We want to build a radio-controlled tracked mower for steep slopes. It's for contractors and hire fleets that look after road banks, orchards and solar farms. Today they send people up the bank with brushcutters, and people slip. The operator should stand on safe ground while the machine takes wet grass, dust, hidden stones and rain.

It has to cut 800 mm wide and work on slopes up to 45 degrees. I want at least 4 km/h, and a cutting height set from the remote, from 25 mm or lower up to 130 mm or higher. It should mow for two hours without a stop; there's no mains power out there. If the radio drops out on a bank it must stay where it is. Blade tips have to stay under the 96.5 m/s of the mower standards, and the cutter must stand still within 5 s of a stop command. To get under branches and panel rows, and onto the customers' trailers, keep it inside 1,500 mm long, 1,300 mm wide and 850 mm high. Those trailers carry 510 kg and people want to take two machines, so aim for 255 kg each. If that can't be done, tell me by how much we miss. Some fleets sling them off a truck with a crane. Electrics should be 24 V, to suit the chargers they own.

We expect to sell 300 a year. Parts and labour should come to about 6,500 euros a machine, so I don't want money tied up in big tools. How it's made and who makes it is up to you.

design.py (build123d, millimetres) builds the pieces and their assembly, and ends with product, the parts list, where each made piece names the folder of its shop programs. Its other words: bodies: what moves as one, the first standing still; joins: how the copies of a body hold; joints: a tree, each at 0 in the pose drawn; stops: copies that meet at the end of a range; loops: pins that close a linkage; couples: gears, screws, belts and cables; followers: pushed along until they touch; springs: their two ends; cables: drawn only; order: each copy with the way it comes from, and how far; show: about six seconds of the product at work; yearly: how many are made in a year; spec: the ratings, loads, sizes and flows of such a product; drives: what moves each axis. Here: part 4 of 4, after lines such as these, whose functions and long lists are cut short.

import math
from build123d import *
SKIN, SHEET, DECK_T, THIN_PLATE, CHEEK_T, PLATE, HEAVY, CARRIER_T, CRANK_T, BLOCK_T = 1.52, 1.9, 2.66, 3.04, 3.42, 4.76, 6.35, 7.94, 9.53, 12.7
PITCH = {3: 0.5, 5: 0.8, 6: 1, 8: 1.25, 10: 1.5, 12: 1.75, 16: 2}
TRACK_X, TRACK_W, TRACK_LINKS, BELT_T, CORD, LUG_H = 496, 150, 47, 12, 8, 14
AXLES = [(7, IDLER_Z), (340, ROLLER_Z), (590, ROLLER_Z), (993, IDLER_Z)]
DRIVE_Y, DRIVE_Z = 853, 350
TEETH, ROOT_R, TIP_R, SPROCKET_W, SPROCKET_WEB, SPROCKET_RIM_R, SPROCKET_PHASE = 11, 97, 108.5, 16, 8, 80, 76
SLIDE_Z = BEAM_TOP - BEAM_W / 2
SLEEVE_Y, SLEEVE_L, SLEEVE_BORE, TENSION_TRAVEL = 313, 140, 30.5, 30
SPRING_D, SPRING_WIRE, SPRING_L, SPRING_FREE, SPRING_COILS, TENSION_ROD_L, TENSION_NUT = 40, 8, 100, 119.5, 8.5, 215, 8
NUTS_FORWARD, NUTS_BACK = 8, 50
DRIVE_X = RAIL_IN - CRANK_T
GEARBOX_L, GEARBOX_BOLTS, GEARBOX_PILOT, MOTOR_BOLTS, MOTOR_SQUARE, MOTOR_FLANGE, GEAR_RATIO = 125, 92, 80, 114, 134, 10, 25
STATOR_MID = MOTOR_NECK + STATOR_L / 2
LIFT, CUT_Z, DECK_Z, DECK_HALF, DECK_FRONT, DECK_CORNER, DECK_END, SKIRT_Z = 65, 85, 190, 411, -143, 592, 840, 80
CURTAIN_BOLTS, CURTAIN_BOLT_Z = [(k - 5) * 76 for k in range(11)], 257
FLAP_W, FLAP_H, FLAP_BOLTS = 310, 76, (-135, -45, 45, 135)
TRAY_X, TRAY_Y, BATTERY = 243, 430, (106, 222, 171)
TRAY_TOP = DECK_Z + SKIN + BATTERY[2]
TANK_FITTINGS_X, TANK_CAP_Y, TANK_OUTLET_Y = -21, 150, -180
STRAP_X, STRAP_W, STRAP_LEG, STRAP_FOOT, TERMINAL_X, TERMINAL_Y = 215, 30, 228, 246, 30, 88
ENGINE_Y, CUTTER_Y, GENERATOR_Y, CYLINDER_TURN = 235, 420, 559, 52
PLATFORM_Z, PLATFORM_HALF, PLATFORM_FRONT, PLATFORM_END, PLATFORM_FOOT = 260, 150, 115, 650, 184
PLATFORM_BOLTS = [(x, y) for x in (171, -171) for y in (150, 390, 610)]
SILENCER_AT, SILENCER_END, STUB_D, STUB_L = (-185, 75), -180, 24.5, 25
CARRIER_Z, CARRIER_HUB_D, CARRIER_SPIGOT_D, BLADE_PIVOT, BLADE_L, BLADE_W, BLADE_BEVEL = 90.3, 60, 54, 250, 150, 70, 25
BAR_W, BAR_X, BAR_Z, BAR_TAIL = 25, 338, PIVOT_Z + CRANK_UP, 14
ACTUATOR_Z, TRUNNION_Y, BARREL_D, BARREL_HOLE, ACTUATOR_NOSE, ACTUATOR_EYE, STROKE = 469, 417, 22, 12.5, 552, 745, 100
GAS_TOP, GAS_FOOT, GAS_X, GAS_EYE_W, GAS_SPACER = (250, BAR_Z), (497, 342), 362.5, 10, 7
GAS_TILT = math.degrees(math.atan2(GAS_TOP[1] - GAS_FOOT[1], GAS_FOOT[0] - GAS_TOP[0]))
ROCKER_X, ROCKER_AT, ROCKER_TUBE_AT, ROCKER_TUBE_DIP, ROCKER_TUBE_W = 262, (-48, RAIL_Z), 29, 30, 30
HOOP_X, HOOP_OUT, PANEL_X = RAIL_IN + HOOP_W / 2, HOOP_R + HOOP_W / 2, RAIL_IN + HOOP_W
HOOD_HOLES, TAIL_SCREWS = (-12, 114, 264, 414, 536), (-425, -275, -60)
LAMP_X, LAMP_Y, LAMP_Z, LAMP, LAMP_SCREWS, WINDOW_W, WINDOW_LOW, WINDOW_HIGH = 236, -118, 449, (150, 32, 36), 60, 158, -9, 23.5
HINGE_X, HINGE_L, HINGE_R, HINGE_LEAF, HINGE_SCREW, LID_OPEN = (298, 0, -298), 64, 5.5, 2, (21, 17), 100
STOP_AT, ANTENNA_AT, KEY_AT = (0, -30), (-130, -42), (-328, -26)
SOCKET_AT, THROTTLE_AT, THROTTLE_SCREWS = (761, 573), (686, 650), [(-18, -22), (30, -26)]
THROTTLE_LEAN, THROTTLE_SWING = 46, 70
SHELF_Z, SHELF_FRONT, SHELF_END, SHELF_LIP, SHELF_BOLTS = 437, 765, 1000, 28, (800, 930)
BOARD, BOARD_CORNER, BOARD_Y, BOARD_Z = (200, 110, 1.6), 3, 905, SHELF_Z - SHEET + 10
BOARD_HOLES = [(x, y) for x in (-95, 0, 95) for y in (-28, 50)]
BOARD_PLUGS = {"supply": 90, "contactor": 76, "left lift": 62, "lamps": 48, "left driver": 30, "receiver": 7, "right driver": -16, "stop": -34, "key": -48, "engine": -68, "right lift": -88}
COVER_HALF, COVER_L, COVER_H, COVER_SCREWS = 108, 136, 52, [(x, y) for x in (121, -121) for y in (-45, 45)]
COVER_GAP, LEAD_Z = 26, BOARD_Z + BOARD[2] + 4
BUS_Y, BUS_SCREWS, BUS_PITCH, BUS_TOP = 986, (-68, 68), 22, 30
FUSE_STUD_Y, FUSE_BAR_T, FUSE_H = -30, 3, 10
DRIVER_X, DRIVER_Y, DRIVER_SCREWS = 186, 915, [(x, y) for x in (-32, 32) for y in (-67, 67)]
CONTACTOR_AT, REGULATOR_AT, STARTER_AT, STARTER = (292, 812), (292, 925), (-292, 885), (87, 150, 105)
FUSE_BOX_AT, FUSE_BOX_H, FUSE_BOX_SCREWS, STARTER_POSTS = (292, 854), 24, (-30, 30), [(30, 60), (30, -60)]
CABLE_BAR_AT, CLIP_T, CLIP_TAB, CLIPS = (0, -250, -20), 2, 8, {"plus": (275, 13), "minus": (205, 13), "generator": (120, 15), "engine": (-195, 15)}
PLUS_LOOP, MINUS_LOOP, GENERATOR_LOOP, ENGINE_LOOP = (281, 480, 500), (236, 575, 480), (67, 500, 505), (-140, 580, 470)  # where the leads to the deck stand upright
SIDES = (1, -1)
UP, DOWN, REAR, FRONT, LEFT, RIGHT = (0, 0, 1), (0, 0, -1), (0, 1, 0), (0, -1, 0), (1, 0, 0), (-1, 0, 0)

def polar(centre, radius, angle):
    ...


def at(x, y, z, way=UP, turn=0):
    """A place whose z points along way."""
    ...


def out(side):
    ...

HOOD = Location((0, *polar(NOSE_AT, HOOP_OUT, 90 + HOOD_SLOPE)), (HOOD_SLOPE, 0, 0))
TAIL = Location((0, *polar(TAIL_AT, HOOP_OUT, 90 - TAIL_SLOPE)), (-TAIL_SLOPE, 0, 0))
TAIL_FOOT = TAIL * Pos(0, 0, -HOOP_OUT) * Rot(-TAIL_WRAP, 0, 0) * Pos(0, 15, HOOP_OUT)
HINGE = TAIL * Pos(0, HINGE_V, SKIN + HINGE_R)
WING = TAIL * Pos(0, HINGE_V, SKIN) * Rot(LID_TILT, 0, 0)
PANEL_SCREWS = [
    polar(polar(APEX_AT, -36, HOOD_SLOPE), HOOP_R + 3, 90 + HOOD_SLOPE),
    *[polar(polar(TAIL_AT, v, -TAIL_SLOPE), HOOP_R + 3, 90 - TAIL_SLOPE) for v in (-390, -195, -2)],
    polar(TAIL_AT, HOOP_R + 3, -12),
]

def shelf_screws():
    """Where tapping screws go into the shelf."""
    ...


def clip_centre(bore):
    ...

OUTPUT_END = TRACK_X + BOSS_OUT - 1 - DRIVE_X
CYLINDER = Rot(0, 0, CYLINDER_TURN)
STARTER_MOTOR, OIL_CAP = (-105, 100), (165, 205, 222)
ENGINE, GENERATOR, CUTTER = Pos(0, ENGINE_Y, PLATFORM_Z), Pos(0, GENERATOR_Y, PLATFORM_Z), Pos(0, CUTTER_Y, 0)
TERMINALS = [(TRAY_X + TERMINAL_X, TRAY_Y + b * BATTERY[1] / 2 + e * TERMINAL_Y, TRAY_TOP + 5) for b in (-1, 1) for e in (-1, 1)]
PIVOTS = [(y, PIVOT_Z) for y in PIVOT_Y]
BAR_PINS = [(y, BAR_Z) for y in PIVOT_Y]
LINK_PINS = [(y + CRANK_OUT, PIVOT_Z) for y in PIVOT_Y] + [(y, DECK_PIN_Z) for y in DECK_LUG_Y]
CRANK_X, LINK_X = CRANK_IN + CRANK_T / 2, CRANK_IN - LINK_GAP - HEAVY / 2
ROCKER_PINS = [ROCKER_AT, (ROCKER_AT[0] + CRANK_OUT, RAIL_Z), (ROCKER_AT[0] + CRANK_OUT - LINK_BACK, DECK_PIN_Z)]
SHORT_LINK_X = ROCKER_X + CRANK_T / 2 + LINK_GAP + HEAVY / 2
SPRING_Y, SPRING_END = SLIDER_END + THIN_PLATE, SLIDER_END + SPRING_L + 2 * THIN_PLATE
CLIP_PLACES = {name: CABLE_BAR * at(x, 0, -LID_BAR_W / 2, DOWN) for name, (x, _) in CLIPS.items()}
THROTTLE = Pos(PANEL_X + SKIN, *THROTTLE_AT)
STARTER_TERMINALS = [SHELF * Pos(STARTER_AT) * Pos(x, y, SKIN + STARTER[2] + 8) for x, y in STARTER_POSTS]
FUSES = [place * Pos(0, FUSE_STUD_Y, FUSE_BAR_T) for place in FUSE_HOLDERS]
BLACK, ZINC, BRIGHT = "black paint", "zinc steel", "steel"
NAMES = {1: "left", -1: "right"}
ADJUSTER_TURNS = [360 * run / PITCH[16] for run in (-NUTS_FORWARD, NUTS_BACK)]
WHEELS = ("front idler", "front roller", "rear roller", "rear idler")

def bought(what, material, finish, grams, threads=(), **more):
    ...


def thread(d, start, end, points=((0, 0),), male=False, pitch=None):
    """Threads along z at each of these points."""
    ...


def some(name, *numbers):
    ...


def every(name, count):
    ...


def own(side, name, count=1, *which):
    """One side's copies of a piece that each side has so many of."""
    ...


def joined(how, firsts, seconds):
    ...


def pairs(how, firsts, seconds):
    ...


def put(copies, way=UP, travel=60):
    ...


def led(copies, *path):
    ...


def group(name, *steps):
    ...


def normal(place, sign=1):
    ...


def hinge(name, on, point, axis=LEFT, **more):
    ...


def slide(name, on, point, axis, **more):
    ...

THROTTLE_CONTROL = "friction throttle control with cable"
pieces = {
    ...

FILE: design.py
    "Charge socket": bought("charging socket 19 mm 24 V 10 A with cap", "PA6", "black plastic", 20, thread(19, 0, -12, male=True, pitch=1)),
    "Panel nut": bought("panel nut M19 x 1", "brass", "nickel", 6, thread(19, 0, 4, pitch=1)),
    "Throttle bracket": bought(THROTTLE_CONTROL, "steel", ZINC, 85),
    "Throttle lever": bought(THROTTLE_CONTROL, "steel", ZINC, 25),
    "Throttle knob": bought(THROTTLE_CONTROL, "PP", "black plastic", 25),
}


def wheel_unit(side, k):
    """The two wheels of a side's k-th axle."""
    return own(side, "Idler wheel", 4, *((1, 2) if k == 1 else (3, 4))) if k in (1, 4) else own(side, "Roller", 4, 2 * k - 3, 2 * k - 2)


def ends(side, name, k):
    return own(side, name, 8, 2 * k - 1, 2 * k)


def side_bodies(s):
    bodies = {
        "sprocket": [c for name in ("Gearbox output", "Sprocket", "Sprocket key", "Shaft washer", "Shaft bolt") for c in own(s, name)],
        "rotor": own(s, "Gearbox input") + own(s, "Drive rotor"),
        "tensioner": own(s, "Fork cheek", 2) + own(s, "Fork tube") + own(s, "Slider") + own(s, "Bearing housing", 4, 1) + ends(s, "Wheel bearing outer", 1) + ends(s, "Wheel circlip", 1)
        + own(s, "Guard plate", 2, 1) + own(s, "Guard runner", 2, 1) + own(s, "Guard washer", 4, 1, 2) + own(s, "Guard bolt", 4, 1, 2) + own(s, "Guard nut", 4, 1, 2) + own(s, "Spring washer", 2, 1),
        "adjuster": own(s, "Tension nut", 3, 1, 2),  # the two nuts are turned one after the other, then jammed
        "spring seat": own(s, "Spring washer", 2, 2),
        "bar": [c for name in ("Lift bar", "Rivet nut", "Eye bush", "Eye washer", "Eye screw") for c in own(s, name)] + [c for name in ("Trunnion lug", "Bar pin", "Bar clip", "Bar washer") for c in own(s, name, 2)],
        "actuator": own(s, "Actuator"),
        "lift": [c for name in ("Actuator rod", "Coupling nut", "Push rod", "Float spring", "Float nut", "Barrel pin") for c in own(s, name)] + own(s, "Float washer", 2),
        "gas spring": own(s, "Gas spring"),
        "gas rod": own(s, "Gas spring rod"),
        "short link": own(s, "Short link"),
    }
    for k, wheel in enumerate(WHEELS, 1):
        bodies[wheel] = own(s, "Axle", 4, k) + wheel_unit(s, k) + [c for name in ("Wheel bearing inner", "Wheel washer", "Wheel bolt") for c in ends(s, name, k)]
    for k, end in enumerate(("front", "rear"), 1):
        bodies[f"{end} crank"] = [c for name in ("Crank plate", "Crank hub", "Crank bush") for c in own(s, name, 2, k)] + own(s, "Link pin", 4, k) + own(s, "Link clip", 4, k)
        bodies[f"{end} link"] = own(s, "Link", 2, k)
    return {f"{NAMES[s]} {name}": copies for name, copies in bodies.items()}


DECK_COUNTS = {
    "Deck plate": 1, "Skirt": 2, "Deck rib": 1, "Deck lug": 6, "Tray": 2, "Curtain": 1, "Inner curtain": 1, "Curtain bolt": len(CURTAIN_BOLTS), "Curtain nut": len(CURTAIN_BOLTS), "Rear flap": 1,
    "Flap bolt": len(FLAP_BOLTS), "Flap nut": len(FLAP_BOLTS), "Spindle housing": 1, "Housing bolt": 4, "Spindle bearing outer": 2, "Spindle circlip": 1, "Platform": 1,
    "Platform bolt": len(PLATFORM_BOLTS), "Engine": 1, "Engine cowl": 1, "Silencer": 1, "Oil cap": 1, "Generator": 1, "Slot washer": 10, "Slot bolt": 4,
    "Cutter belt": 2, "Generator belt": 1, "Battery": 2, "Terminal bolt": 3, "Main fuse": 1, "Fuse bolt": 1, "Fuel tank": 1, "Strap": 2, "Strap pad": 2, "Strap bolt": 4, "Strap nut": 4,
    "Post": 4, "Post cap": 4, "Post bolt": 4, "Post foot": 4, "Engine bolt": 4, "Belt cover": 1, "Belt cover bolt": 2, "Pulley pan": 1, "Pan bolt": 2, "Jack lug": 2, "Jack screw": 2,
    "Lug rib": 2, "Spindle rib": 2, "Spindle doubler": 1, "Heat shield": 1, "Tail pipe": 1, "Pipe clamp": 1, "Fuse holder": 1, "Fuse nut": 1,
}
bodies = {
    "chassis": every("Rail", 2),
    "deck": [c for name, count in DECK_COUNTS.items() for c in every(name, count)] + some("Link pin", 3, 4, 7, 8, 11, 14) + some("Link clip", 3, 4, 7, 8, 11, 14) + some("Rivet nut", *range(7, 21)),
    "cross shaft": some("Cross shaft") + every("Rocker arm", 2) + some("Link pin", 10, 13) + some("Link clip", 10, 13),
    "crankshaft": some("Crankshaft") + some("Engine key") + some("Engine pulley") + some("Crankshaft bolt"),
    "generator": some("Generator rotor"),
    "cutter": some("Spindle") + some("Cutter pulley") + some("Carrier") + some("Carrier hub") + some("Shaft washer", 3, 4, 5, 6) + some("Shaft bolt", 3, 4)
    + [c for name in ("Shaft key", "Spindle bearing inner", "Blade bush", "Blade screw", "Blade nut") for c in every(name, 2)],
    "first blade": some("Blade", 1),
    "second blade": some("Blade", 2),
    "lid": some("Lid") + every("Moving leaf", 3) + some("Hinge screw", *range(7, 13)) + some("Hinge nut", *range(7, 13)),
    "throttle": some("Throttle lever") + some("Throttle knob"),
    **side_bodies(1),
    **side_bodies(-1),
}


def side_joints(s):
    n, x = NAMES[s], s * TRACK_X
    joints = [
        hinge(f"{n} sprocket", "chassis", (x, DRIVE_Y, DRIVE_Z)),
        hinge(f"{n} rotor", "chassis", (s * (DRIVE_X - GEARBOX_L), DRIVE_Y, DRIVE_Z)),
        # The spring's 2900 N outlast the 2174 N of reversing up 45 degrees; at the drive's peak the fork gives 3 mm, under half of what lets a tooth jump.
        # A stone or a blow closes the spring before the fork meets the sleeve; it bears being pressed solid without a set.
        # Run back, the nuts free the spring after 19.5 mm, and the fork then slides in by hand to take the track off. A worn track lets it 15 mm further out, with the rod still in the slider.
        hinge(f"{n} adjuster", "chassis", (x, SPRING_END, SLIDE_Z), REAR, type="screw", pitch=PITCH[16], range=ADJUSTER_TURNS, holds_by=own(s, "Tension nut", 3, 1) + own(s, "Tension rod")),
        slide(f"{n} spring seat", "chassis", (x, SPRING_END, SLIDE_Z), REAR, range=[-NUTS_FORWARD, NUTS_BACK]),
        slide(f"{n} tensioner", "chassis", (x, SLEEVE_Y, SLIDE_Z), REAR, range=[0, TENSION_TRAVEL], after={f"{n} adjuster": ADJUSTER_TURNS[1]}),
        *[hinge(f"{n} {wheel}", f"{n} tensioner" if k == 0 else "chassis", (x, *AXLES[k])) for k, wheel in enumerate(WHEELS)],
        hinge(f"{n} actuator", "chassis", (s * BAR_X, ACTUATOR_EYE, ACTUATOR_Z)),
        slide(f"{n} lift", f"{n} actuator", (s * BAR_X, ACTUATOR_NOSE, ACTUATOR_Z), FRONT, range=[-STROKE / 2, STROKE / 2]),
        hinge(f"{n} gas spring", "chassis", (s * GAS_X, *GAS_FOOT)),
        slide(f"{n} gas rod", f"{n} gas spring", (s * GAS_X, *GAS_TOP), (0, *polar((0, 0), 1, 180 - GAS_TILT))),
        hinge(f"{n} short link", "cross shaft", (s * SHORT_LINK_X, *ROCKER_PINS[1])),
    ]
    for k, end in enumerate(("front", "rear")):
        joints += [hinge(f"{n} {end} crank", "chassis", (s * CRANK_X, *PIVOTS[k])), hinge(f"{n} {end} link", f"{n} {end} crank", (s * LINK_X, *LINK_PINS[k]))]
    return joints + [hinge(f"{n} bar", f"{n} front crank", (s * BAR_X, *BAR_PINS[0]))]


def side_loops(s):
    n = NAMES[s]
    pins = [("bar", f"{n} rear crank", BAR_X, BAR_PINS[1]), ("front link", "deck", LINK_X, LINK_PINS[2]), ("rear link", "deck", LINK_X, LINK_PINS[3]),
            ("lift", f"{n} bar", BAR_X, (TRUNNION_Y, ACTUATOR_Z)), ("gas rod", f"{n} bar", GAS_X, GAS_TOP), ("short link", "deck", SHORT_LINK_X, ROCKER_PINS[2])]
    return [{"between": [f"{n} {one}", other], "at": [s * x, *point], "axis": list(LEFT)} for one, other, x, point in pins]


def side_couples(s):
    n = NAMES[s]
    reduction = {"follows": f"{n} rotor", "drive": f"{n} sprocket", "ratio": GEAR_RATIO, "between": own(s, "Gearbox input") + own(s, "Gearbox output"), "unit": True}
    return [reduction] + [{"follows": f"{n} {wheel}", "drive": f"{n} sprocket", "between": wheel_unit(s, k)[:1] + own(s, "Sprocket"), "belt": own(s, "Track")[0]} for k, wheel in enumerate(WHEELS, 1)]


def side_joins(s):
    rail, hoop, bar = own(s, "Rail"), own(s, "Hoop"), own(s, "Lift bar")
    return [
        *joined("weld", rail, every("Cross tube", 2) + own(s, "Strut", 2) + own(s, "Bumper arm") + own(s, "Drive plate") + own(s, "Pivot lug", 2) + own(s, "Gas spring lug")),
        *joined("weld", own(s, "Drive plate"), some("Rear tube") + some("Cross tube", 2)),
        *joined("weld", own(s, "Bumper arm"), some("Bumper") + own(s, "Eye boss") + own(s, "Winch lug")),
        *joined("weld", own(s, "Actuator lug", 2) + some("Eye boss", 3 + (s < 0)), some("Cross tube", 2)),
        *joined("weld", own(s, "Post arm") + own(s, "Rocker lug"), some("Cross tube", 1)),
        *pairs("press", own(s, "Post liner", 2), own(s, "Post bush", 2)),
        *joined("weld", own(s, "Rocker arm"), some("Cross shaft")),
        *pairs("weld", own(s, "Post bush", 2), own(s, "Post arm") + some("Cross tube", 2)),
        *pairs("weld", own(s, "Strut", 2), own(s, "Sleeve") + own(s, "Beam tube")),
        *joined("weld", own(s, "Beam cheek", 2), own(s, "Beam cap") + own(s, "Beam tube") + own(s, "Sleeve") + own(s, "Rod block") + own(s, "Bearing housing", 4, 2, 3, 4)),
        *joined("weld", own(s, "Rod block"), own(s, "Beam tube")),
        *joined("weld", own(s, "Fork cheek", 2), own(s, "Fork tube") + own(s, "Bearing housing", 4, 1)),
        *joined("weld", own(s, "Fork tube"), own(s, "Slider")),
        *pairs("weld", own(s, "Guard plate", 2), own(s, "Guard runner", 2)),
        *pairs("press", own(s, "Bumper plug") + own(s, "Arm plug"), some("Bumper") + own(s, "Bumper arm")),
        *[join for k in range(1, 5) for join in joined("press", own(s, "Axle", 4, k), ends(s, "Wheel bearing inner", k))],
        *[join for k in range(1, 5) for join in joined("glue", own(s, "Axle", 4, k), ends(s, "Wheel bolt", k))],  # threadlocker
        *joined("glue", own(s, "Gearbox output"), own(s, "Shaft bolt")),  # threadlocker
        *joined("glue", own(s, "Coupling nut"), own(s, "Actuator rod") + own(s, "Push rod")),  # threadlocker
        *joined("weld", some("Deck plate"), own(s, "Skirt") + own(s, "Lug rib") + own(s, "Spindle rib") + own(s, "Deck lug", 2) + some("Deck lug", 5 + (s < 0)) + own(s, "Jack lug") + own(s, "Post foot", 2) + own(s, "Tray")),
        *joined("weld", own(s, "Skirt"), own(s, "Lug rib") + every("Spindle rib", 2)),
        *pairs("glue", own(s, "Strap"), own(s, "Strap pad")),
        *pairs("weld", own(s, "Post", 2), own(s, "Post cap", 2)),
        *pairs("weld", own(s, "Crank plate", 2), own(s, "Crank hub", 2)),
        *pairs("press", own(s, "Crank bush", 2), own(s, "Crank hub", 2)),
        *joined("weld", bar, own(s, "Trunnion lug", 2)),
        *pairs("crimp", own(s, "Rivet nut") + some("Rivet nut", 3 + (s < 0), 5 + (s < 0)), bar + rail + hoop),
        *joined("weld", hoop, some("Nose") + some("Lid bar") + some("Cable bar") + some("Gutter") + own(s, "Foot sleeve")),
        *joined("weld", own(s, "Lamp bracket"), some("Nose")),
        *joined("glue", own(s, "Lid buffer"), some("Lid bar")),
    ]


joins = [
    *side_joins(1),
    *side_joins(-1),
    *joined("weld", some("Deck plate"), some("Deck rib") + some("Spindle doubler") + some("Heat shield")),
    *joined("weld", some("Spindle doubler"), every("Spindle rib", 2)),
    *joined("weld", some("Skirt", 1), some("Skirt", 2)),
    *joined("clamp", some("Pipe clamp"), some("Silencer") + some("Tail pipe")),
    *joined("weld", some("Carrier"), some("Carrier hub")),
    *joined("press", some("Spindle"), every("Spindle bearing inner", 2)),
    *joined("press", some("Spindle housing"), every("Spindle bearing outer", 2)),
    *joined("glue", some("Spindle"), some("Shaft bolt", 3, 4)),  # threadlocker
    *joined("crimp", some("Rivet nut", *range(7, 13)), some("Platform")),
    *joined("crimp", some("Rivet nut", *range(13, 21)), some("Deck plate")),
    *joined("glue", some("Board cover"), some("Cover seal")),
    *joined("weld", some("Shelf"), some("Starter tray")),
    *joined("press", some("Shelf"), every("Standoff", len(BOARD_HOLES))),  # self-clinching
    *joined("glue", some("Starter strap"), some("Starter pad")),
    *joined("weld", some("Hood"), some("Hood filler") + some("Intake box")),
    *joined("weld", some("Intake box"), some("Grille")),
]


def chassis_steps(s):
    n, outward, inward = NAMES[s], out(s), out(-s)
    return [
        put(own(s, "Rail"), outward), put(own(s, "Drive plate"), REAR, 300), put(own(s, "Strut", 2) + own(s, "Bumper arm"), outward, 150), put(own(s, "Winch lug"), outward),
        put(own(s, "Post arm") + own(s, "Rocker lug"), UP, 250), put(own(s, "Post bush", 2) + own(s, "Pivot lug", 2) + own(s, "Gas spring lug") + own(s, "Actuator lug", 2), UP, 250),
        group(f"{n} beam", own(s, "Beam cheek", 2, 2), put(own(s, "Beam cap") + own(s, "Sleeve") + own(s, "Beam tube"), outward), put(own(s, "Rod block"), outward),
              put(own(s, "Beam cheek", 2, 1), outward), put(own(s, "Bearing housing", 4, 2, 3, 4), outward, 90)),
        put([f"@{n} beam"], DOWN, 100),
    ]

def running_gear_steps(s):
    n, outward, inward = NAMES[s], out(s), out(-s)
    steps = [
        group(f"{n} tension rod", own(s, "Tension rod"), *[put(copies, FRONT, TENSION_ROD_L) for copies in
              (*[own(s, "Tension nut", 3, k) for k in (3, 2, 1)], own(s, "Spring washer", 2, 2), own(s, "Tension spring"), own(s, "Spring washer", 2, 1))]),
        led([f"@{n} tension rod"], (0, -BLOCK_T - 1, 0), (0, 0, 10), (s * 100, 0, 0)),
        group(f"{n} fork", own(s, "Fork tube"), put(own(s, "Slider"), REAR, 100), put(own(s, "Fork cheek", 2, 1), outward), put(own(s, "Fork cheek", 2, 2), inward), put(own(s, "Bearing housing", 4, 1), outward, 90)),
        put([f"@{n} fork"], FRONT, 260),
    ]
    for k, wheel in enumerate(WHEELS, 1):
        inner, outer = ends(s, "Wheel bearing inner", k), ends(s, "Wheel bearing outer", k)
        steps += [group(f"{n} {wheel} axle", own(s, "Axle", 4, k), put([inner[0], outer[0]], LEFT), put([inner[1], outer[1]], RIGHT)), put([f"@{n} {wheel} axle"], outward, 120)]
    for e, way in enumerate((LEFT, RIGHT)):
        steps += [put(own(s, "Wheel circlip", 8)[e::2], way), put(own(s, "Idler wheel", 4)[e::2] + own(s, "Roller", 4)[e::2], way), put(own(s, "Wheel washer", 8)[e::2], way), put(own(s, "Wheel bolt", 8)[e::2], way)]
    for k in (1, 2):
        steps += [group(f"{n} guard {k}", own(s, "Guard plate", 2, k), put(own(s, "Guard runner", 2, k), outward)), put([f"@{n} guard {k}"], outward)]
    return steps + [
        put(own(s, "Guard washer", 4), outward), put(own(s, "Guard bolt", 4), outward), led(own(s, "Guard nut", 4), (-s * 14, 0, 0), (0, 0, -80)),
        led(own(s, "Gearbox") + own(s, "Gearbox input") + own(s, "Gearbox output"), (-s * (OUTPUT_END + 5), 0, 0), (0, 0, 200)),
        put(own(s, "Gearbox bolt", 4), outward),
        put(own(s, "Sprocket key"), (0, *polar((0, 0), 1, SPROCKET_PHASE)), 30),
        put(own(s, "Sprocket"), outward, 90), put(own(s, "Shaft washer"), outward), put(own(s, "Shaft bolt"), outward),
    ]


def drive_and_crank_steps(s):
    n, outward, inward = NAMES[s], out(s), out(-s)
    steps = [led(own(s, "Drive motor") + own(s, "Drive rotor"), (-s * 35, 0, 0), (0, 0, 200)), led(own(s, "Motor bolt", 4), (-s * 200, 0, 0), (0, 0, 200)),
             put(own(s, "Crank pivot", 2), inward), put(own(s, "Pivot bolt", 2), outward)]
    for k in (1, 2):
        steps += [group(f"{n} crank {k}", own(s, "Crank plate", 2, k), put(own(s, "Crank hub", 2, k), outward), put(own(s, "Crank bush", 2, k), outward)), put([f"@{n} crank {k}"], inward)]
    foot = 3 + (s < 0)
    return steps + [
        put(own(s, "Pivot clip", 2), FRONT, 30),
        group(f"{n} gas spring", own(s, "Gas spring") + own(s, "Gas spring rod"), put(own(s, "Eye bush"), inward), put(some("Eye bush", foot), outward)),
        put([f"@{n} gas spring"], UP, 200), put(some("Eye washer", foot), inward), put(some("Eye screw", foot), inward),
    ]


def linkage_steps(s):
    n, outward, inward, k = NAMES[s], out(s), out(-s), 1 + (s < 0)
    return [
        put(own(s, "Link", 2), UP, 220), put(own(s, "Link pin", 4), outward, 25), put(own(s, "Link clip", 4), FRONT, 25),
        group(f"{n} bar", own(s, "Lift bar"), put(own(s, "Trunnion lug", 2)), put(own(s, "Rivet nut"), outward), put(own(s, "Barrel pin"), outward)),
        put([f"@{n} bar"], UP, 100), put(own(s, "Bar washer", 2)), put(own(s, "Bar pin", 2), outward), put(own(s, "Bar clip", 2), FRONT, 25),
        put(own(s, "Eye washer"), outward), put(own(s, "Eye screw"), outward),
        group(f"{n} actuator", own(s, "Actuator") + own(s, "Actuator rod"), put(own(s, "Coupling nut"), FRONT)),
        put([f"@{n} actuator"], UP, 100), put(some("Bar pin", 4 + k), outward), put(some("Bar clip", 4 + k), FRONT, 25),
        *[put(copies, FRONT, 130) for copies in (own(s, "Push rod"), own(s, "Float washer", 2, 1), own(s, "Float spring"), own(s, "Float washer", 2, 2), own(s, "Float nut"))],
    ]


def panel_steps(s):
    return [put(some(f"{NAMES[s].title()} panel"), UP, 400), put(own(s, "Panel screw", len(PANEL_SCREWS)), out(s))]


HOOD_UP, TAIL_UP, WING_UP = normal(HOOD), normal(TAIL), normal(WING)
# The belts go in under the crankshaft's end, the generator's first, and are lifted over their other pulleys through the hatch, the generator's last.
order = [
    {"put": every("Cross tube", 2)}, *chassis_steps(1), *chassis_steps(-1), put(some("Rear tube"), REAR, 80), put(some("Bumper"), FRONT), put(every("Eye boss", 4)),
    put(every("Post liner", 4), UP, 100), put(some("Rivet nut", 3, 4)), put(every("Bumper plug", 2) + every("Arm plug", 2), REAR, 30), put(every("Lifting eye", 4)),
    *running_gear_steps(1), *running_gear_steps(-1), *drive_and_crank_steps(1), *drive_and_crank_steps(-1),
    group("spindle", some("Spindle"), put(some("Spindle bearing inner", 1) + some("Spindle bearing outer", 1), DOWN), put(some("Spindle bearing inner", 2) + some("Spindle bearing outer", 2)),
          put(some("Spindle housing"), DOWN, 110), put(some("Spindle circlip")), led(some("Shaft key", 1), (5, 0, 0), (0, 0, -40)), led(some("Shaft key", 2), (5, 0, 0), (0, 0, 40))),
    group("carrier", some("Carrier"), put(some("Carrier hub")), put(every("Blade", 2), DOWN), put(every("Blade bush", 2), DOWN), put(every("Blade screw", 2), DOWN),
          put(some("Shaft washer", 5, 6)), put(every("Blade nut", 2))),
    group("power unit", some("Platform"), put(some("Rivet nut", *range(7, 13))), put(some("Engine") + some("Engine cowl") + some("Silencer") + some("Oil cap") + some("Crankshaft"), UP, 100),
          put(every("Engine bolt", 4), DOWN, 80), put(some("Engine key"), LEFT, 20), put(some("Engine pulley"), DOWN, 100), put(some("Crankshaft bolt"), DOWN)),
    *[group(f"strap {k}", some("Strap", k), put(some("Strap pad", k), DOWN, 200)) for k in (1, 2)],
    group("deck", some("Deck plate"), put(some("Spindle doubler") + some("Deck rib") + every("Post foot", 4), DOWN), put(every("Spindle rib", 2) + every("Lug rib", 2), DOWN),
          *[put(own(s, "Skirt"), DOWN, 120) for s in SIDES], put(every("Deck lug", 6) + every("Jack lug", 2) + every("Tray", 2) + some("Heat shield")),
          put(some("Rivet nut", *range(13, 19))), put(some("Rivet nut", 19, 20), DOWN),
          put(["@spindle"], DOWN), put(every("Housing bolt", 4)), put(some("Cutter pulley")), put(some("Shaft washer", 4)), put(some("Shaft bolt", 4)),
          put(["@power unit"], UP, 250), *[{"put": some("Cutter belt", k), "in_place": "wound"} for k in (2, 1)], put(every("Jack screw", 2), REAR),
          put(some("Slot washer", *range(5, 11)), UP, 40), put(every("Platform bolt", len(PLATFORM_BOLTS)), UP, 40),
          put(some("Generator") + some("Generator rotor"), UP, 200), {"put": some("Generator belt"), "in_place": "wound"}, put(every("Slot washer", 4), UP, 130), put(every("Slot bolt", 4), UP, 130),
          led(some("Belt cover"), (0, 0, 15), (600, 0, 0)), put(every("Belt cover bolt", 2)), put(some("Pulley pan"), DOWN), put(every("Pan bolt", 2), DOWN),
          *[led(some("Battery", k), (0, 0, 50), (200, 0, 0)) for k in (1, 2)], put(some("Fuel tank"), UP, 400), put(["@strap 1", "@strap 2"], UP, 400), put(every("Strap bolt", 4)), put(every("Strap nut", 4), DOWN),
          put(every("Terminal bolt", 3) + some("Fuse holder")), put(some("Fuse bolt") + some("Main fuse")), put(some("Fuse nut")),
          put(["@carrier"], DOWN), put(some("Shaft washer", 3), DOWN), put(some("Shaft bolt", 3), DOWN),
          put(some("Inner curtain"), FRONT), put(some("Curtain"), FRONT), put(every("Curtain bolt", len(CURTAIN_BOLTS)), FRONT), put(every("Curtain nut", len(CURTAIN_BOLTS)), REAR, 25),
          put(some("Rear flap"), REAR), put(every("Flap bolt", len(FLAP_BOLTS)), REAR), put(every("Flap nut", len(FLAP_BOLTS)), FRONT, 25)),
    put(["@deck"], DOWN, 600),
    *[group(f"post {k}", some("Post", k), put(some("Post cap", k))) for k in range(1, 5)], put([f"@post {k}" for k in range(1, 5)], UP, 250), put(every("Post bolt", 4), DOWN, 40),
    group("cross shaft", some("Cross shaft"), *[put(own(s, "Rocker arm"), out(s)) for s in SIDES]), put(["@cross shaft"], UP, 300), put(every("Short link", 2), UP, 300),
    put(some("Link pin", 9, 10, 11), RIGHT, 25), put(some("Link pin", 12, 13, 14), LEFT, 25), put(some("Link clip", 9, 12), REAR, 25), put(some("Link clip", 10, 11, 13, 14), FRONT, 25),
    *linkage_steps(1), *linkage_steps(-1), *[{"put": own(s, "Track"), "in_place": "wound"} for s in SIDES],
    group("starter strap", some("Starter strap"), put(some("Starter pad"), DOWN, 120)),
    group("shelf", some("Shelf"), put(some("Starter tray")), put(every("Standoff", len(BOARD_HOLES)), DOWN)),
    put(["@shelf"], UP, 150), *[led(own(s, "Shelf bolt", 2), (-s * 12, 0, 0), (0, 0, 100)) for s in SIDES], put(some("Board")), put(every("Board screw", len(BOARD_HOLES))),
    group("board cover", some("Board cover"), put(some("Cover seal"), FRONT)), put(["@board cover"], UP, 120),
    put(some("Bus bar") + every("Motor driver", 2) + some("Contactor") + some("Fuse box") + some("Regulator") + some("Starter battery"), UP, 120), put(["@starter strap"], UP, 120),
    put(every("Shelf screw", len(shelf_screws())), UP, 120), put(some("Receiver")), put(every("Receiver screw", 2)),
    put(some("Terminal bolt", 4) + some("Fuse holder", 2)), put(some("Fuse bolt", 2) + some("Starter fuse")), put(some("Fuse nut", 2)),
    group("body", some("Nose"), put(every("Lamp bracket", 2), REAR, 150), put(some("Hoop", 1), LEFT), put(some("Lid bar") + some("Cable bar"), RIGHT), put(some("Hoop", 2), RIGHT),
          put(some("Gutter"), normal(TAIL, -1)), put(every("Foot sleeve", 2), DOWN),
          put(some("Rivet nut", 5), RIGHT), put(some("Rivet nut", 6), LEFT), put(every("Lid buffer", 2), WING_UP), put(every("Lamp", 2) + every("Lamp lens", 2), FRONT), put(every("Lamp screw", 4), REAR),
          put(every("Lead clip", 2) + every("Loom clip", 2), normal(TAIL, -1)), put(every("Clip screw", len(CLIPS)), normal(TAIL, -1))),
    put(["@body"], UP, 400), *[led(own(s, "Body bolt"), (0, 0, 48), (-s * 45, 0, 0), (0, 0, 300)) for s in SIDES], put(some("Hoop bolt", 1), RIGHT, 25), put(some("Hoop bolt", 2), LEFT, 25),
    group("tail pipe", some("Tail pipe"), put(some("Pipe clamp"), LEFT, 30)), led(["@tail pipe"], (-STUB_L, 0, 0), (0, 0, 60), (-250, 0, 0)),
    *panel_steps(1), *panel_steps(-1),
    put(some("Charge socket"), LEFT), led(some("Panel nut", 2), (-40, 0, 0), (0, -135, 0), (0, 0, 200)),
    group("hood", some("Hood"), put(some("Hood filler"), normal(HOOD, -1)), put(some("Intake box"), HOOD_UP), put(some("Grille"), HOOD_UP)),
    put(["@hood"], HOOD_UP), put(every("Hood screw", 2 * len(HOOD_HOLES[1:])), HOOD_UP),
    group("tail", some("Tail cover"), put(some("Stop switch") + some("Stop button"), TAIL_UP), put(some("Antenna"), TAIL_UP), put(some("Key switch") + some("Ignition key"), TAIL_UP),
          put(some("Stop nut") + some("Antenna nut") + some("Panel nut", 1), normal(TAIL, -1)),
          put(every("Fixed leaf", 3) + every("Moving leaf", 3), TAIL_UP), put(some("Lid"), normal(TAIL, -1)),
          *[step for numbers, place in (((*range(1, 7), 9, 10), TAIL), ((7, 8, 11, 12), WING))
            for step in (put(some("Hinge screw", *numbers), normal(place)), put(some("Hinge nut", *numbers), normal(place, -1)))]),
    led(["@tail"], (0, 40, 10), (0, 60, 120)), put(every("Tail screw", 6), TAIL_UP), put(some("Tail screw", 7, 8), normal(TAIL_FOOT), 20),
    put(some("Throttle bracket") + some("Throttle lever") + some("Throttle knob"), LEFT), put(every("Throttle screw", 2), LEFT),
]


def cable(d, finish, start, *between, end):
    """start and end are (body, point, direction); the stations between are (body, point), or (body, point, direction)."""
    stations = [start, *between, end]
    ways = [Vector(*s[2]) if len(s) > 2 else Vector(b[1]) - Vector(a[1]) for a, s, b in zip(stations[:1] + stations, stations, stations[1:] + stations[-1:])]
    return {"d": d, "finish": finish, "through": [[s[0], [round(v, 1) for v in s[1]], [round(v, 3) for v in way.normalized()]] for s, way in zip(stations, ways)]}


def fixed(x, y, z, *way):
    return ("chassis", (x, y, z), *way)


def riding(x, y, z, *way):
    return ("deck", (x, y, z), *way)


def plug(name, shift=0):
    """A lead leaves its plug on the board forward, through the cover's seal."""
    return [fixed(BOARD_PLUGS[name] + shift, BOARD_Y - BOARD[1] / 2 - ahead, LEAD_Z, FRONT) for ahead in (-8, 22)]


def terminal(side, k, way):
    """The top of a driver's k-th terminal, counted outward: three phases, minus, plus."""
    return fixed(side * (DRIVER_X + 18 * (k - 2)), DRIVER_Y - 45, SHELF_Z + 50, way)


def stud(side, way):
    """The contactor's battery (1) or load (-1) stud."""
    return fixed(CONTACTOR_AT[0] + side * 14, CONTACTOR_AT[1], SHELF_Z + 70, way)


def bus(k):
    """The minus bar's k-th stud from the middle, counted to the left."""
    return fixed(BUS_PITCH * k, BUS_Y, SHELF_Z + BUS_TOP, DOWN)


def under_tail(place, depth):
    return fixed(*(TAIL * Pos(*place, SKIN - depth)).position, TAIL_UP)


def clipped(name, way, k=None):
    """Two stations in a clip, rearward (1) or forward (-1); k counts the three leads of a loom."""
    x, z = (0, 0) if k is None else polar((0, 0), 3.9, 90 + 120 * k)
    middle = CLIP_PLACES[name] * Pos(clip_centre(CLIPS[name][1])) * Pos(x, 0, z)
    return [fixed(*(middle * Pos(0, -way * y, 0)).position, tuple(TAIL.y_axis.direction * way)) for y in (-8, 8)]


def in_loop(crown, step, k, way):
    """The upright middle of a loom's k-th lead between deck and clip; each lead lies one step further than the last."""
    return fixed(*(Vector(crown) + Vector(step) * k), way)


def fused(k):
    """The fuse box's feed (1) and its outputs (0, -1)."""
    return fixed(FUSE_BOX_AT[0] + 14 * k, FUSE_BOX_AT[1], SHELF_Z + FUSE_BOX_H, DOWN)


def side_cables(s):
    n, box_x, box_y = NAMES[s], DRIVE_X - GEARBOX_L - STATOR_MID, DRIVE_Y - 85
    phases = [cable(6, SHEATH, terminal(s, k, UP), fixed(s * (150 + 18 * k), 835, 515, FRONT), fixed(s * (136 + 14 * k), 735, 410, DOWN), end=fixed(s * (box_x + 13 * (k - 1)), box_y, DRIVE_Z + 10, REAR))
              for k in range(3)]
    return phases + [
        cable(9, SHEATH, terminal(s, 3, UP), fixed(s * 170, 900, 535), fixed(s * 75, 972, 522), end=bus(2 * s)),
        cable(5, SHEATH, fixed(s * DRIVER_X, DRIVER_Y - 59, SHELF_Z + 14, FRONT), fixed(s * DRIVER_X, 770, SHELF_Z + 12, FRONT), fixed(s * 178, 728, 395, DOWN), end=fixed(s * box_x, box_y, DRIVE_Z - 12, REAR)),
        cable(6, SHEATH, *plug(f"{n} driver"), fixed(s * 90, 805, 462, out(s)), end=fixed(s * (DRIVER_X - 30), DRIVER_Y - 59, SHELF_Z + 22, REAR)),
        cable(6, SHEATH, *plug(f"{n} lift"), fixed(s * 130, 778, 456, out(s)), fixed(s * 250, 772, 475), end=(f"{n} actuator", (s * BAR_X, ACTUATOR_EYE - 26, ACTUATOR_Z + 48), FRONT)),
    ]


RED, SHEATH = "red plastic", "black rubber"
LUG_X, LUG_Z = TRAY_X + TERMINAL_X, TRAY_TOP + 7
MAIN_LUG = riding(*(FUSES[0] * Pos(0, -9, FUSE_H + 3)).position, FRONT)
STARTER_LUGS = [fixed(*place.position, LEFT) for place in (FUSES[1] * Pos(9, 0, FUSE_H + 2), STARTER_TERMINALS[1] * Pos(5, 0, 2))]
TANK_TOP = [riding(TANK_FITTINGS_X - TRAY_X, TRAY_Y + y, TRAY_TOP + 14, UP) for y in (TANK_OUTLET_Y, 0)]
STARTER_BACK = STARTER_MOTOR[0], ENGINE_Y + STARTER_MOTOR[1] + 33
ENGINE_LEADS = [in_loop(ENGINE_LOOP, (-9, 8, -8), k, (0, 1, -5)) for k in range(3)]
REGULATOR_TOP = [fixed(REGULATOR_AT[0] + x, REGULATOR_AT[1] + y, SHELF_Z + 34, way) for x, y, way in ((37, -25, UP), (-37, 28, UP), (-37, -28, DOWN), (-37, -14, DOWN), (-37, 0, DOWN))]
SOCKET_BACK = fixed(PANEL_X + SKIN - 22, *SOCKET_AT, RIGHT)
GOVERNOR = ENGINE * CYLINDER * at(0, -252, 180, REAR)

# 24 V traction rail: two 12 V batteries in series, 250 A fuse, 250 A contactor and minus bar, on 50 mm2; from contactor and bar each motor driver
#   (100 A rated, 120 A peak) has its own pair of 25 mm2.
#   The generator's three phases (10 mm2) feed it through the regulator (28 V, 90 A, 16 mm2); the charging socket (10 A) through a 15 A fuse, on 1.5 mm2.
#   Each driver feeds its motor by three 10 mm2 phases; Hall sensors and brake share one cable to the driver.
# 24 V control rail: from the contactor's battery stud through the other 15 A fuse, the board's 10 A fuse and the key switch. The board's relays
#   feed both lift actuators (2 A each), the lamps (1.5 A) and the contactor's coil (0.2 A). The stop button lies in series with that coil and
#   with the coils of the lift, start and run relays, so it drops all drives, sets the brakes and earths the ignition. The regulator's release input
#   hangs on the contactor's coil: once that drops it brakes the generator at full current, and these 7 N m at the crankshaft, with the engine's drag, stop the cutter in 3.5 s.
# 5 V rail (0.5 A): the board's regulator, for its controller, the receiver and the drivers' speed and direction inputs.
# 12 V starter rail: the starter battery, charged by the engine's own coil, feeds the starter (80 A) through a 100 A fuse on 10 mm2; the board closes its solenoid.
# The leads to the deck are fine-stranded rubber cable. The plus lead and the generator's phases leave forward and roll in a C, the minus lead and the engine's loom
#   in an S, so that over the deck's 130 mm none comes taut or bends on less than 3.5 diameters.
# Ring lugs, their rubber boots, hose clips and the ties along the hoops are not drawn
cables = [
    cable(13, RED, riding(LUG_X, TERMINALS[1][1] + 5, LUG_Z, REAR), end=riding(LUG_X, TERMINALS[2][1] - 5, LUG_Z, REAR)),
    cable(13, SHEATH, MAIN_LUG, fixed(*PLUS_LOOP, UP), *clipped("plus", 1), fixed(295, 775, 578), end=stud(1, DOWN)),
    cable(13, SHEATH, riding(LUG_X - 3, TERMINALS[0][1] + 4, LUG_Z, (-1, 2, 0)), riding(246, 320, LUG_Z, REAR), riding(246, 470, LUG_Z, REAR), fixed(*MINUS_LOOP, UP), *clipped("minus", 1),
          fixed(180, 790, 578), fixed(45, 945, 548), end=bus(0)),
    cable(9, RED, stud(-1, UP), fixed(250, 841, 548), end=terminal(1, 4, DOWN)),
    cable(9, RED, stud(-1, UP), fixed(225, 815, 548, RIGHT), fixed(-175, 862, 540, RIGHT), end=terminal(-1, 4, DOWN)),
    *[cable(7, SHEATH, riding(12 * (1 - k), GENERATOR_Y + 33, PLATFORM_Z + 130, FRONT), in_loop(GENERATOR_LOOP, (-10, 0, 0), k, (1, 0, 2)), *clipped("generator", 1, k),
            fixed(128 - 8 * k, 785, 575), fixed(205, 895 + 14 * k, 556, (2, 1, -1)), end=REGULATOR_TOP[2 + k]) for k in range(3)],
    cable(8, RED, REGULATOR_TOP[0], fixed(318, 858, 550), end=stud(1, DOWN)),
    cable(8, SHEATH, REGULATOR_TOP[1], fixed(215, 975, 520), fixed(70, 995, 535), end=bus(1)),
    cable(6, RED, stud(1, UP), fixed(306, 833, 532, REAR), end=fused(1)),
    cable(3, RED, SOCKET_BACK, fixed(330, 785, 560), fixed(296, 845, 540), end=fused(0)),
    cable(3, SHEATH, SOCKET_BACK, fixed(250, 825, 565), fixed(20, 965, 565), end=bus(-1)),
    cable(3, RED, *plug("supply", 2.5), fixed(130, 800, 470), fixed(245, 846, 500), end=fused(-1)),
    cable(3, SHEATH, *plug("supply", -2.5), fixed(88, 812, 480, UP), fixed(80, 850, 502, REAR), fixed(20, 960, 502), end=bus(-1)),
    cable(5, SHEATH, *plug("contactor"), fixed(125, 792, 445, LEFT), end=fixed(CONTACTOR_AT[0] - 25, CONTACTOR_AT[1] - 12, SHELF_Z + 18, LEFT)),
    cable(4, SHEATH, fixed(CONTACTOR_AT[0] - 25, CONTACTOR_AT[1] + 12, SHELF_Z + 18, RIGHT), fixed(241, 860, 452, REAR), end=fixed(REGULATOR_AT[0] - 42, REGULATOR_AT[1] - 25, SHELF_Z + 12, LEFT)),
    *side_cables(1),
    *side_cables(-1),
    cable(5, SHEATH, *plug("lamps"), fixed(110, 770, 500), fixed(330, 640, 615), fixed(350, 440, 640), fixed(350, 30, 535), fixed(300, -45, 470), end=fixed(LAMP_X, LAMP_Y + LAMP[1], LAMP_Z, FRONT)),
    cable(5, SHEATH, fixed(LAMP_X, LAMP_Y + LAMP[1], LAMP_Z, REAR), *[fixed(s * 200, -62, LAMP_Z, RIGHT) for s in SIDES], end=fixed(-LAMP_X, LAMP_Y + LAMP[1], LAMP_Z, FRONT)),
    cable(5, SHEATH, *plug("receiver"), fixed(BOARD_PLUGS["receiver"], 804, 476, UP), fixed(BOARD_PLUGS["receiver"], 830, 500, REAR), end=fixed(BOARD_PLUGS["receiver"], BOARD_Y - 20, 500, REAR)),
    cable(3, SHEATH, fixed(-20, BOARD_Y, SHELF_Z + COVER_H + 20, UP), end=under_tail(ANTENNA_AT, 14)),
    cable(6, SHEATH, *plug("stop"), fixed(-32, 798, 482, UP), fixed(-15, 865, 524, REAR), end=under_tail(STOP_AT, 48)),
    cable(5, SHEATH, *plug("key"), fixed(-60, 798, 485, UP), fixed(-170, 830, 565), fixed(-290, 870, 572), end=fixed(*(TAIL * Pos(KEY_AT[0], KEY_AT[1] - 9.5, -34)).position, REAR)),
    cable(7, SHEATH, *plug("engine"), fixed(-85, 798, 490, UP), fixed(-165, 785, 575), *clipped("engine", -1, 0), ENGINE_LEADS[0], end=riding(*STARTER_BACK, 380, FRONT)),
    cable(7, RED, STARTER_LUGS[0], fixed(-205, 870, 565, FRONT), fixed(-200, 780, 578), *clipped("engine", -1, 1), ENGINE_LEADS[1], end=riding(*STARTER_BACK, 350, FRONT)),
    cable(7, SHEATH, STARTER_LUGS[1], fixed(-215, 785, 572), *clipped("engine", -1, 2), ENGINE_LEADS[2], end=riding(*STARTER_BACK, 320, FRONT)),
    # Fuel hose to the engine's pump, and vent hose from the roll-over valve up to its intake
    cable(9, SHEATH, TANK_TOP[0], riding(-225, 246, 412, LEFT), end=riding(-143, ENGINE_Y, 400, LEFT)),
    cable(8, SHEATH, TANK_TOP[1], riding(-255, 370, 445, FRONT), end=riding(*polar((0, ENGINE_Y), 164, 160), 445, (*polar((0, 0), 1, -20), 0))),
    # Throttle cable
    cable(6, SHEATH, fixed(*(THROTTLE * Pos(9, -36, -6)).position, FRONT), fixed(408, 420, 642), fixed(404, 250, 595), fixed(385, 120, 470), end=riding(*GOVERNOR.position, normal(GOVERNOR))),
]

product = {
    "name": "Radio-controlled tracked slope mower, 800 mm cut",
    "yearly": 300,
    "pieces": pieces,
    "bodies": bodies,
    "joins": joins,
    "joints": [
        slide("deck", "chassis", (0, CUTTER_Y, DECK_Z), UP),
        hinge("cross shaft", "chassis", (0, *ROCKER_AT)),
        *side_joints(1),
        *side_joints(-1),
        hinge("crankshaft", "deck", (0, ENGINE_Y, PLATFORM_Z), DOWN),
        hinge("generator", "deck", (0, GENERATOR_Y, PLATFORM_Z), DOWN),
        hinge("cutter", "deck", (0, CUTTER_Y, DECK_Z), DOWN),
        # The blades are held out by their own centrifugal force
        *[hinge(f"{which} blade", "cutter", (s * BLADE_PIVOT, CUTTER_Y, CUT_Z), UP, holds_by="load") for which, s in zip(("first", "second"), SIDES)],
        hinge("lid", "chassis", HINGE.position, RIGHT, range=[0, LID_OPEN], holds_by=["Fixed leaf-2", "Moving leaf-2"]),
        hinge("throttle", "chassis", THROTTLE.position, range=[0, THROTTLE_SWING], holds_by=["Throttle bracket-1", "Throttle lever-1"]),
    ],
    "loops": side_loops(1) + side_loops(-1),
    "couples": [
        *side_couples(1),
        *side_couples(-1),
        {"follows": "cutter", "drive": "crankshaft", "between": ["Cutter pulley-1", "Engine pulley-1"], "belt": "Cutter belt-1"},
        {"follows": "generator", "drive": "crankshaft", "between": ["Generator rotor-1", "Engine pulley-1"], "belt": "Generator belt-1"},
    ],
    "followers": [{"joint": f"{NAMES[s]} spring seat", "between": own(s, "Spring washer", 2, 2) + own(s, "Tension nut", 3, 1), "toward": 1} for s in SIDES],
    "stops": [
        *[{"joint": f"{NAMES[s]} tensioner", "at": TENSION_TRAVEL, "between": own(s, "Fork tube") + own(s, "Sleeve")} for s in SIDES],
        *[{"joint": f"{NAMES[s]} tensioner", "at": 0, "between": own(s, "Idler wheel", 4, 1) + own(s, "Track")} for s in SIDES],
        *[{"joint": f"{NAMES[s]} adjuster", "at": ADJUSTER_TURNS[1], "between": own(s, "Tension nut", 3, 2, 3)} for s in SIDES],
        {"joint": "lid", "at": 0, "between": ["Lid-1", "Lid buffer-1"]},
        {"joint": "lid", "at": LID_OPEN, "between": ["Moving leaf-2", "Fixed leaf-2"]},
        *[{"joint": "throttle", "at": angle, "between": ["Throttle lever-1", "Throttle bracket-1"]} for angle in (0, THROTTLE_SWING)],
    ],
    "springs": [
        {"copy": own(s, "Tension spring")[0], "from": [f"{NAMES[s]} tensioner", [s * TRACK_X, SPRING_Y, SLIDE_Z]], "to": [f"{NAMES[s]} spring seat", [s * TRACK_X, SPRING_Y + SPRING_L, SLIDE_Z]]} for s in SIDES
    ],
    "drives": [
        # 6.1 N m rated and 8 peak at the motor, through 25:1 at 92 %: 5 km/h on the generator's 28 V, 4.4 on the batteries alone.
        # A 45 degree grass slope asks 122 N m with wet clippings in the deck; the brake holds 300.
        *[{"joint": f"{NAMES[s]} sprocket", "by": own(s, "Drive motor") + own(s, "Drive rotor"), "rated": 140, "peak": 180, "speed": 760, "brake": True} for s in SIDES],
        # The actuators have no brake: their lead screws lock themselves
        *[{"joint": f"{NAMES[s]} lift", "by": own(s, "Actuator") + own(s, "Actuator rod"), "rated": 1500, "peak": 2000, "speed": 8, "brake": True} for s in SIDES],
        # 3200 rpm turn the cutter at 2240 (tips 94 m/s) and the generator at 4480
        {"joint": "crankshaft", "by": ["Engine-1", "Crankshaft-1"], "rated": 27, "peak": 28, "speed": 19200},
    ],
    "cables": cables,
    "order": order,
    "show": [
        {"move": {"left lift": STROKE / 2, "crankshaft": 360}, "seconds": 1},
        {"move": {"left lift": -30, "crankshaft": 1080}, "seconds": 1.3},
        {"move": {"left sprocket": 360, "right sprocket": 360, "crankshaft": 2520}, "seconds": 2, "steady": True},
        {"move": {"left sprocket": 660, "right sprocket": 60, "crankshaft": 3600, "left lift": 0}, "seconds": 1.7, "steady": True},
    ],
    "spec": {
        "size": [1100, 1150, 660],
        "grams": 255000,
        "volts": 24,
        "watts": 3800,
        # The deck's own 1150 N are lifted with 200 N of wet clippings. Both actuators push together, and are listed as one
        "work": [{"drive": "left lift", "by": "motor", "out": "deck", "travel": 2 * LIFT, "newtons": 200, "rated": 2 * 1500}],
        "loads": [{"joint": "left sprocket", "newton_metres": 122}, *[{"on": eye, "newtons": 1440, "way": list(UP)} for eye in some("Lifting eye", 1, 3)], {"on": "Winch lug-1", "newtons": 2174, "way": list(FRONT)}],
    },
}
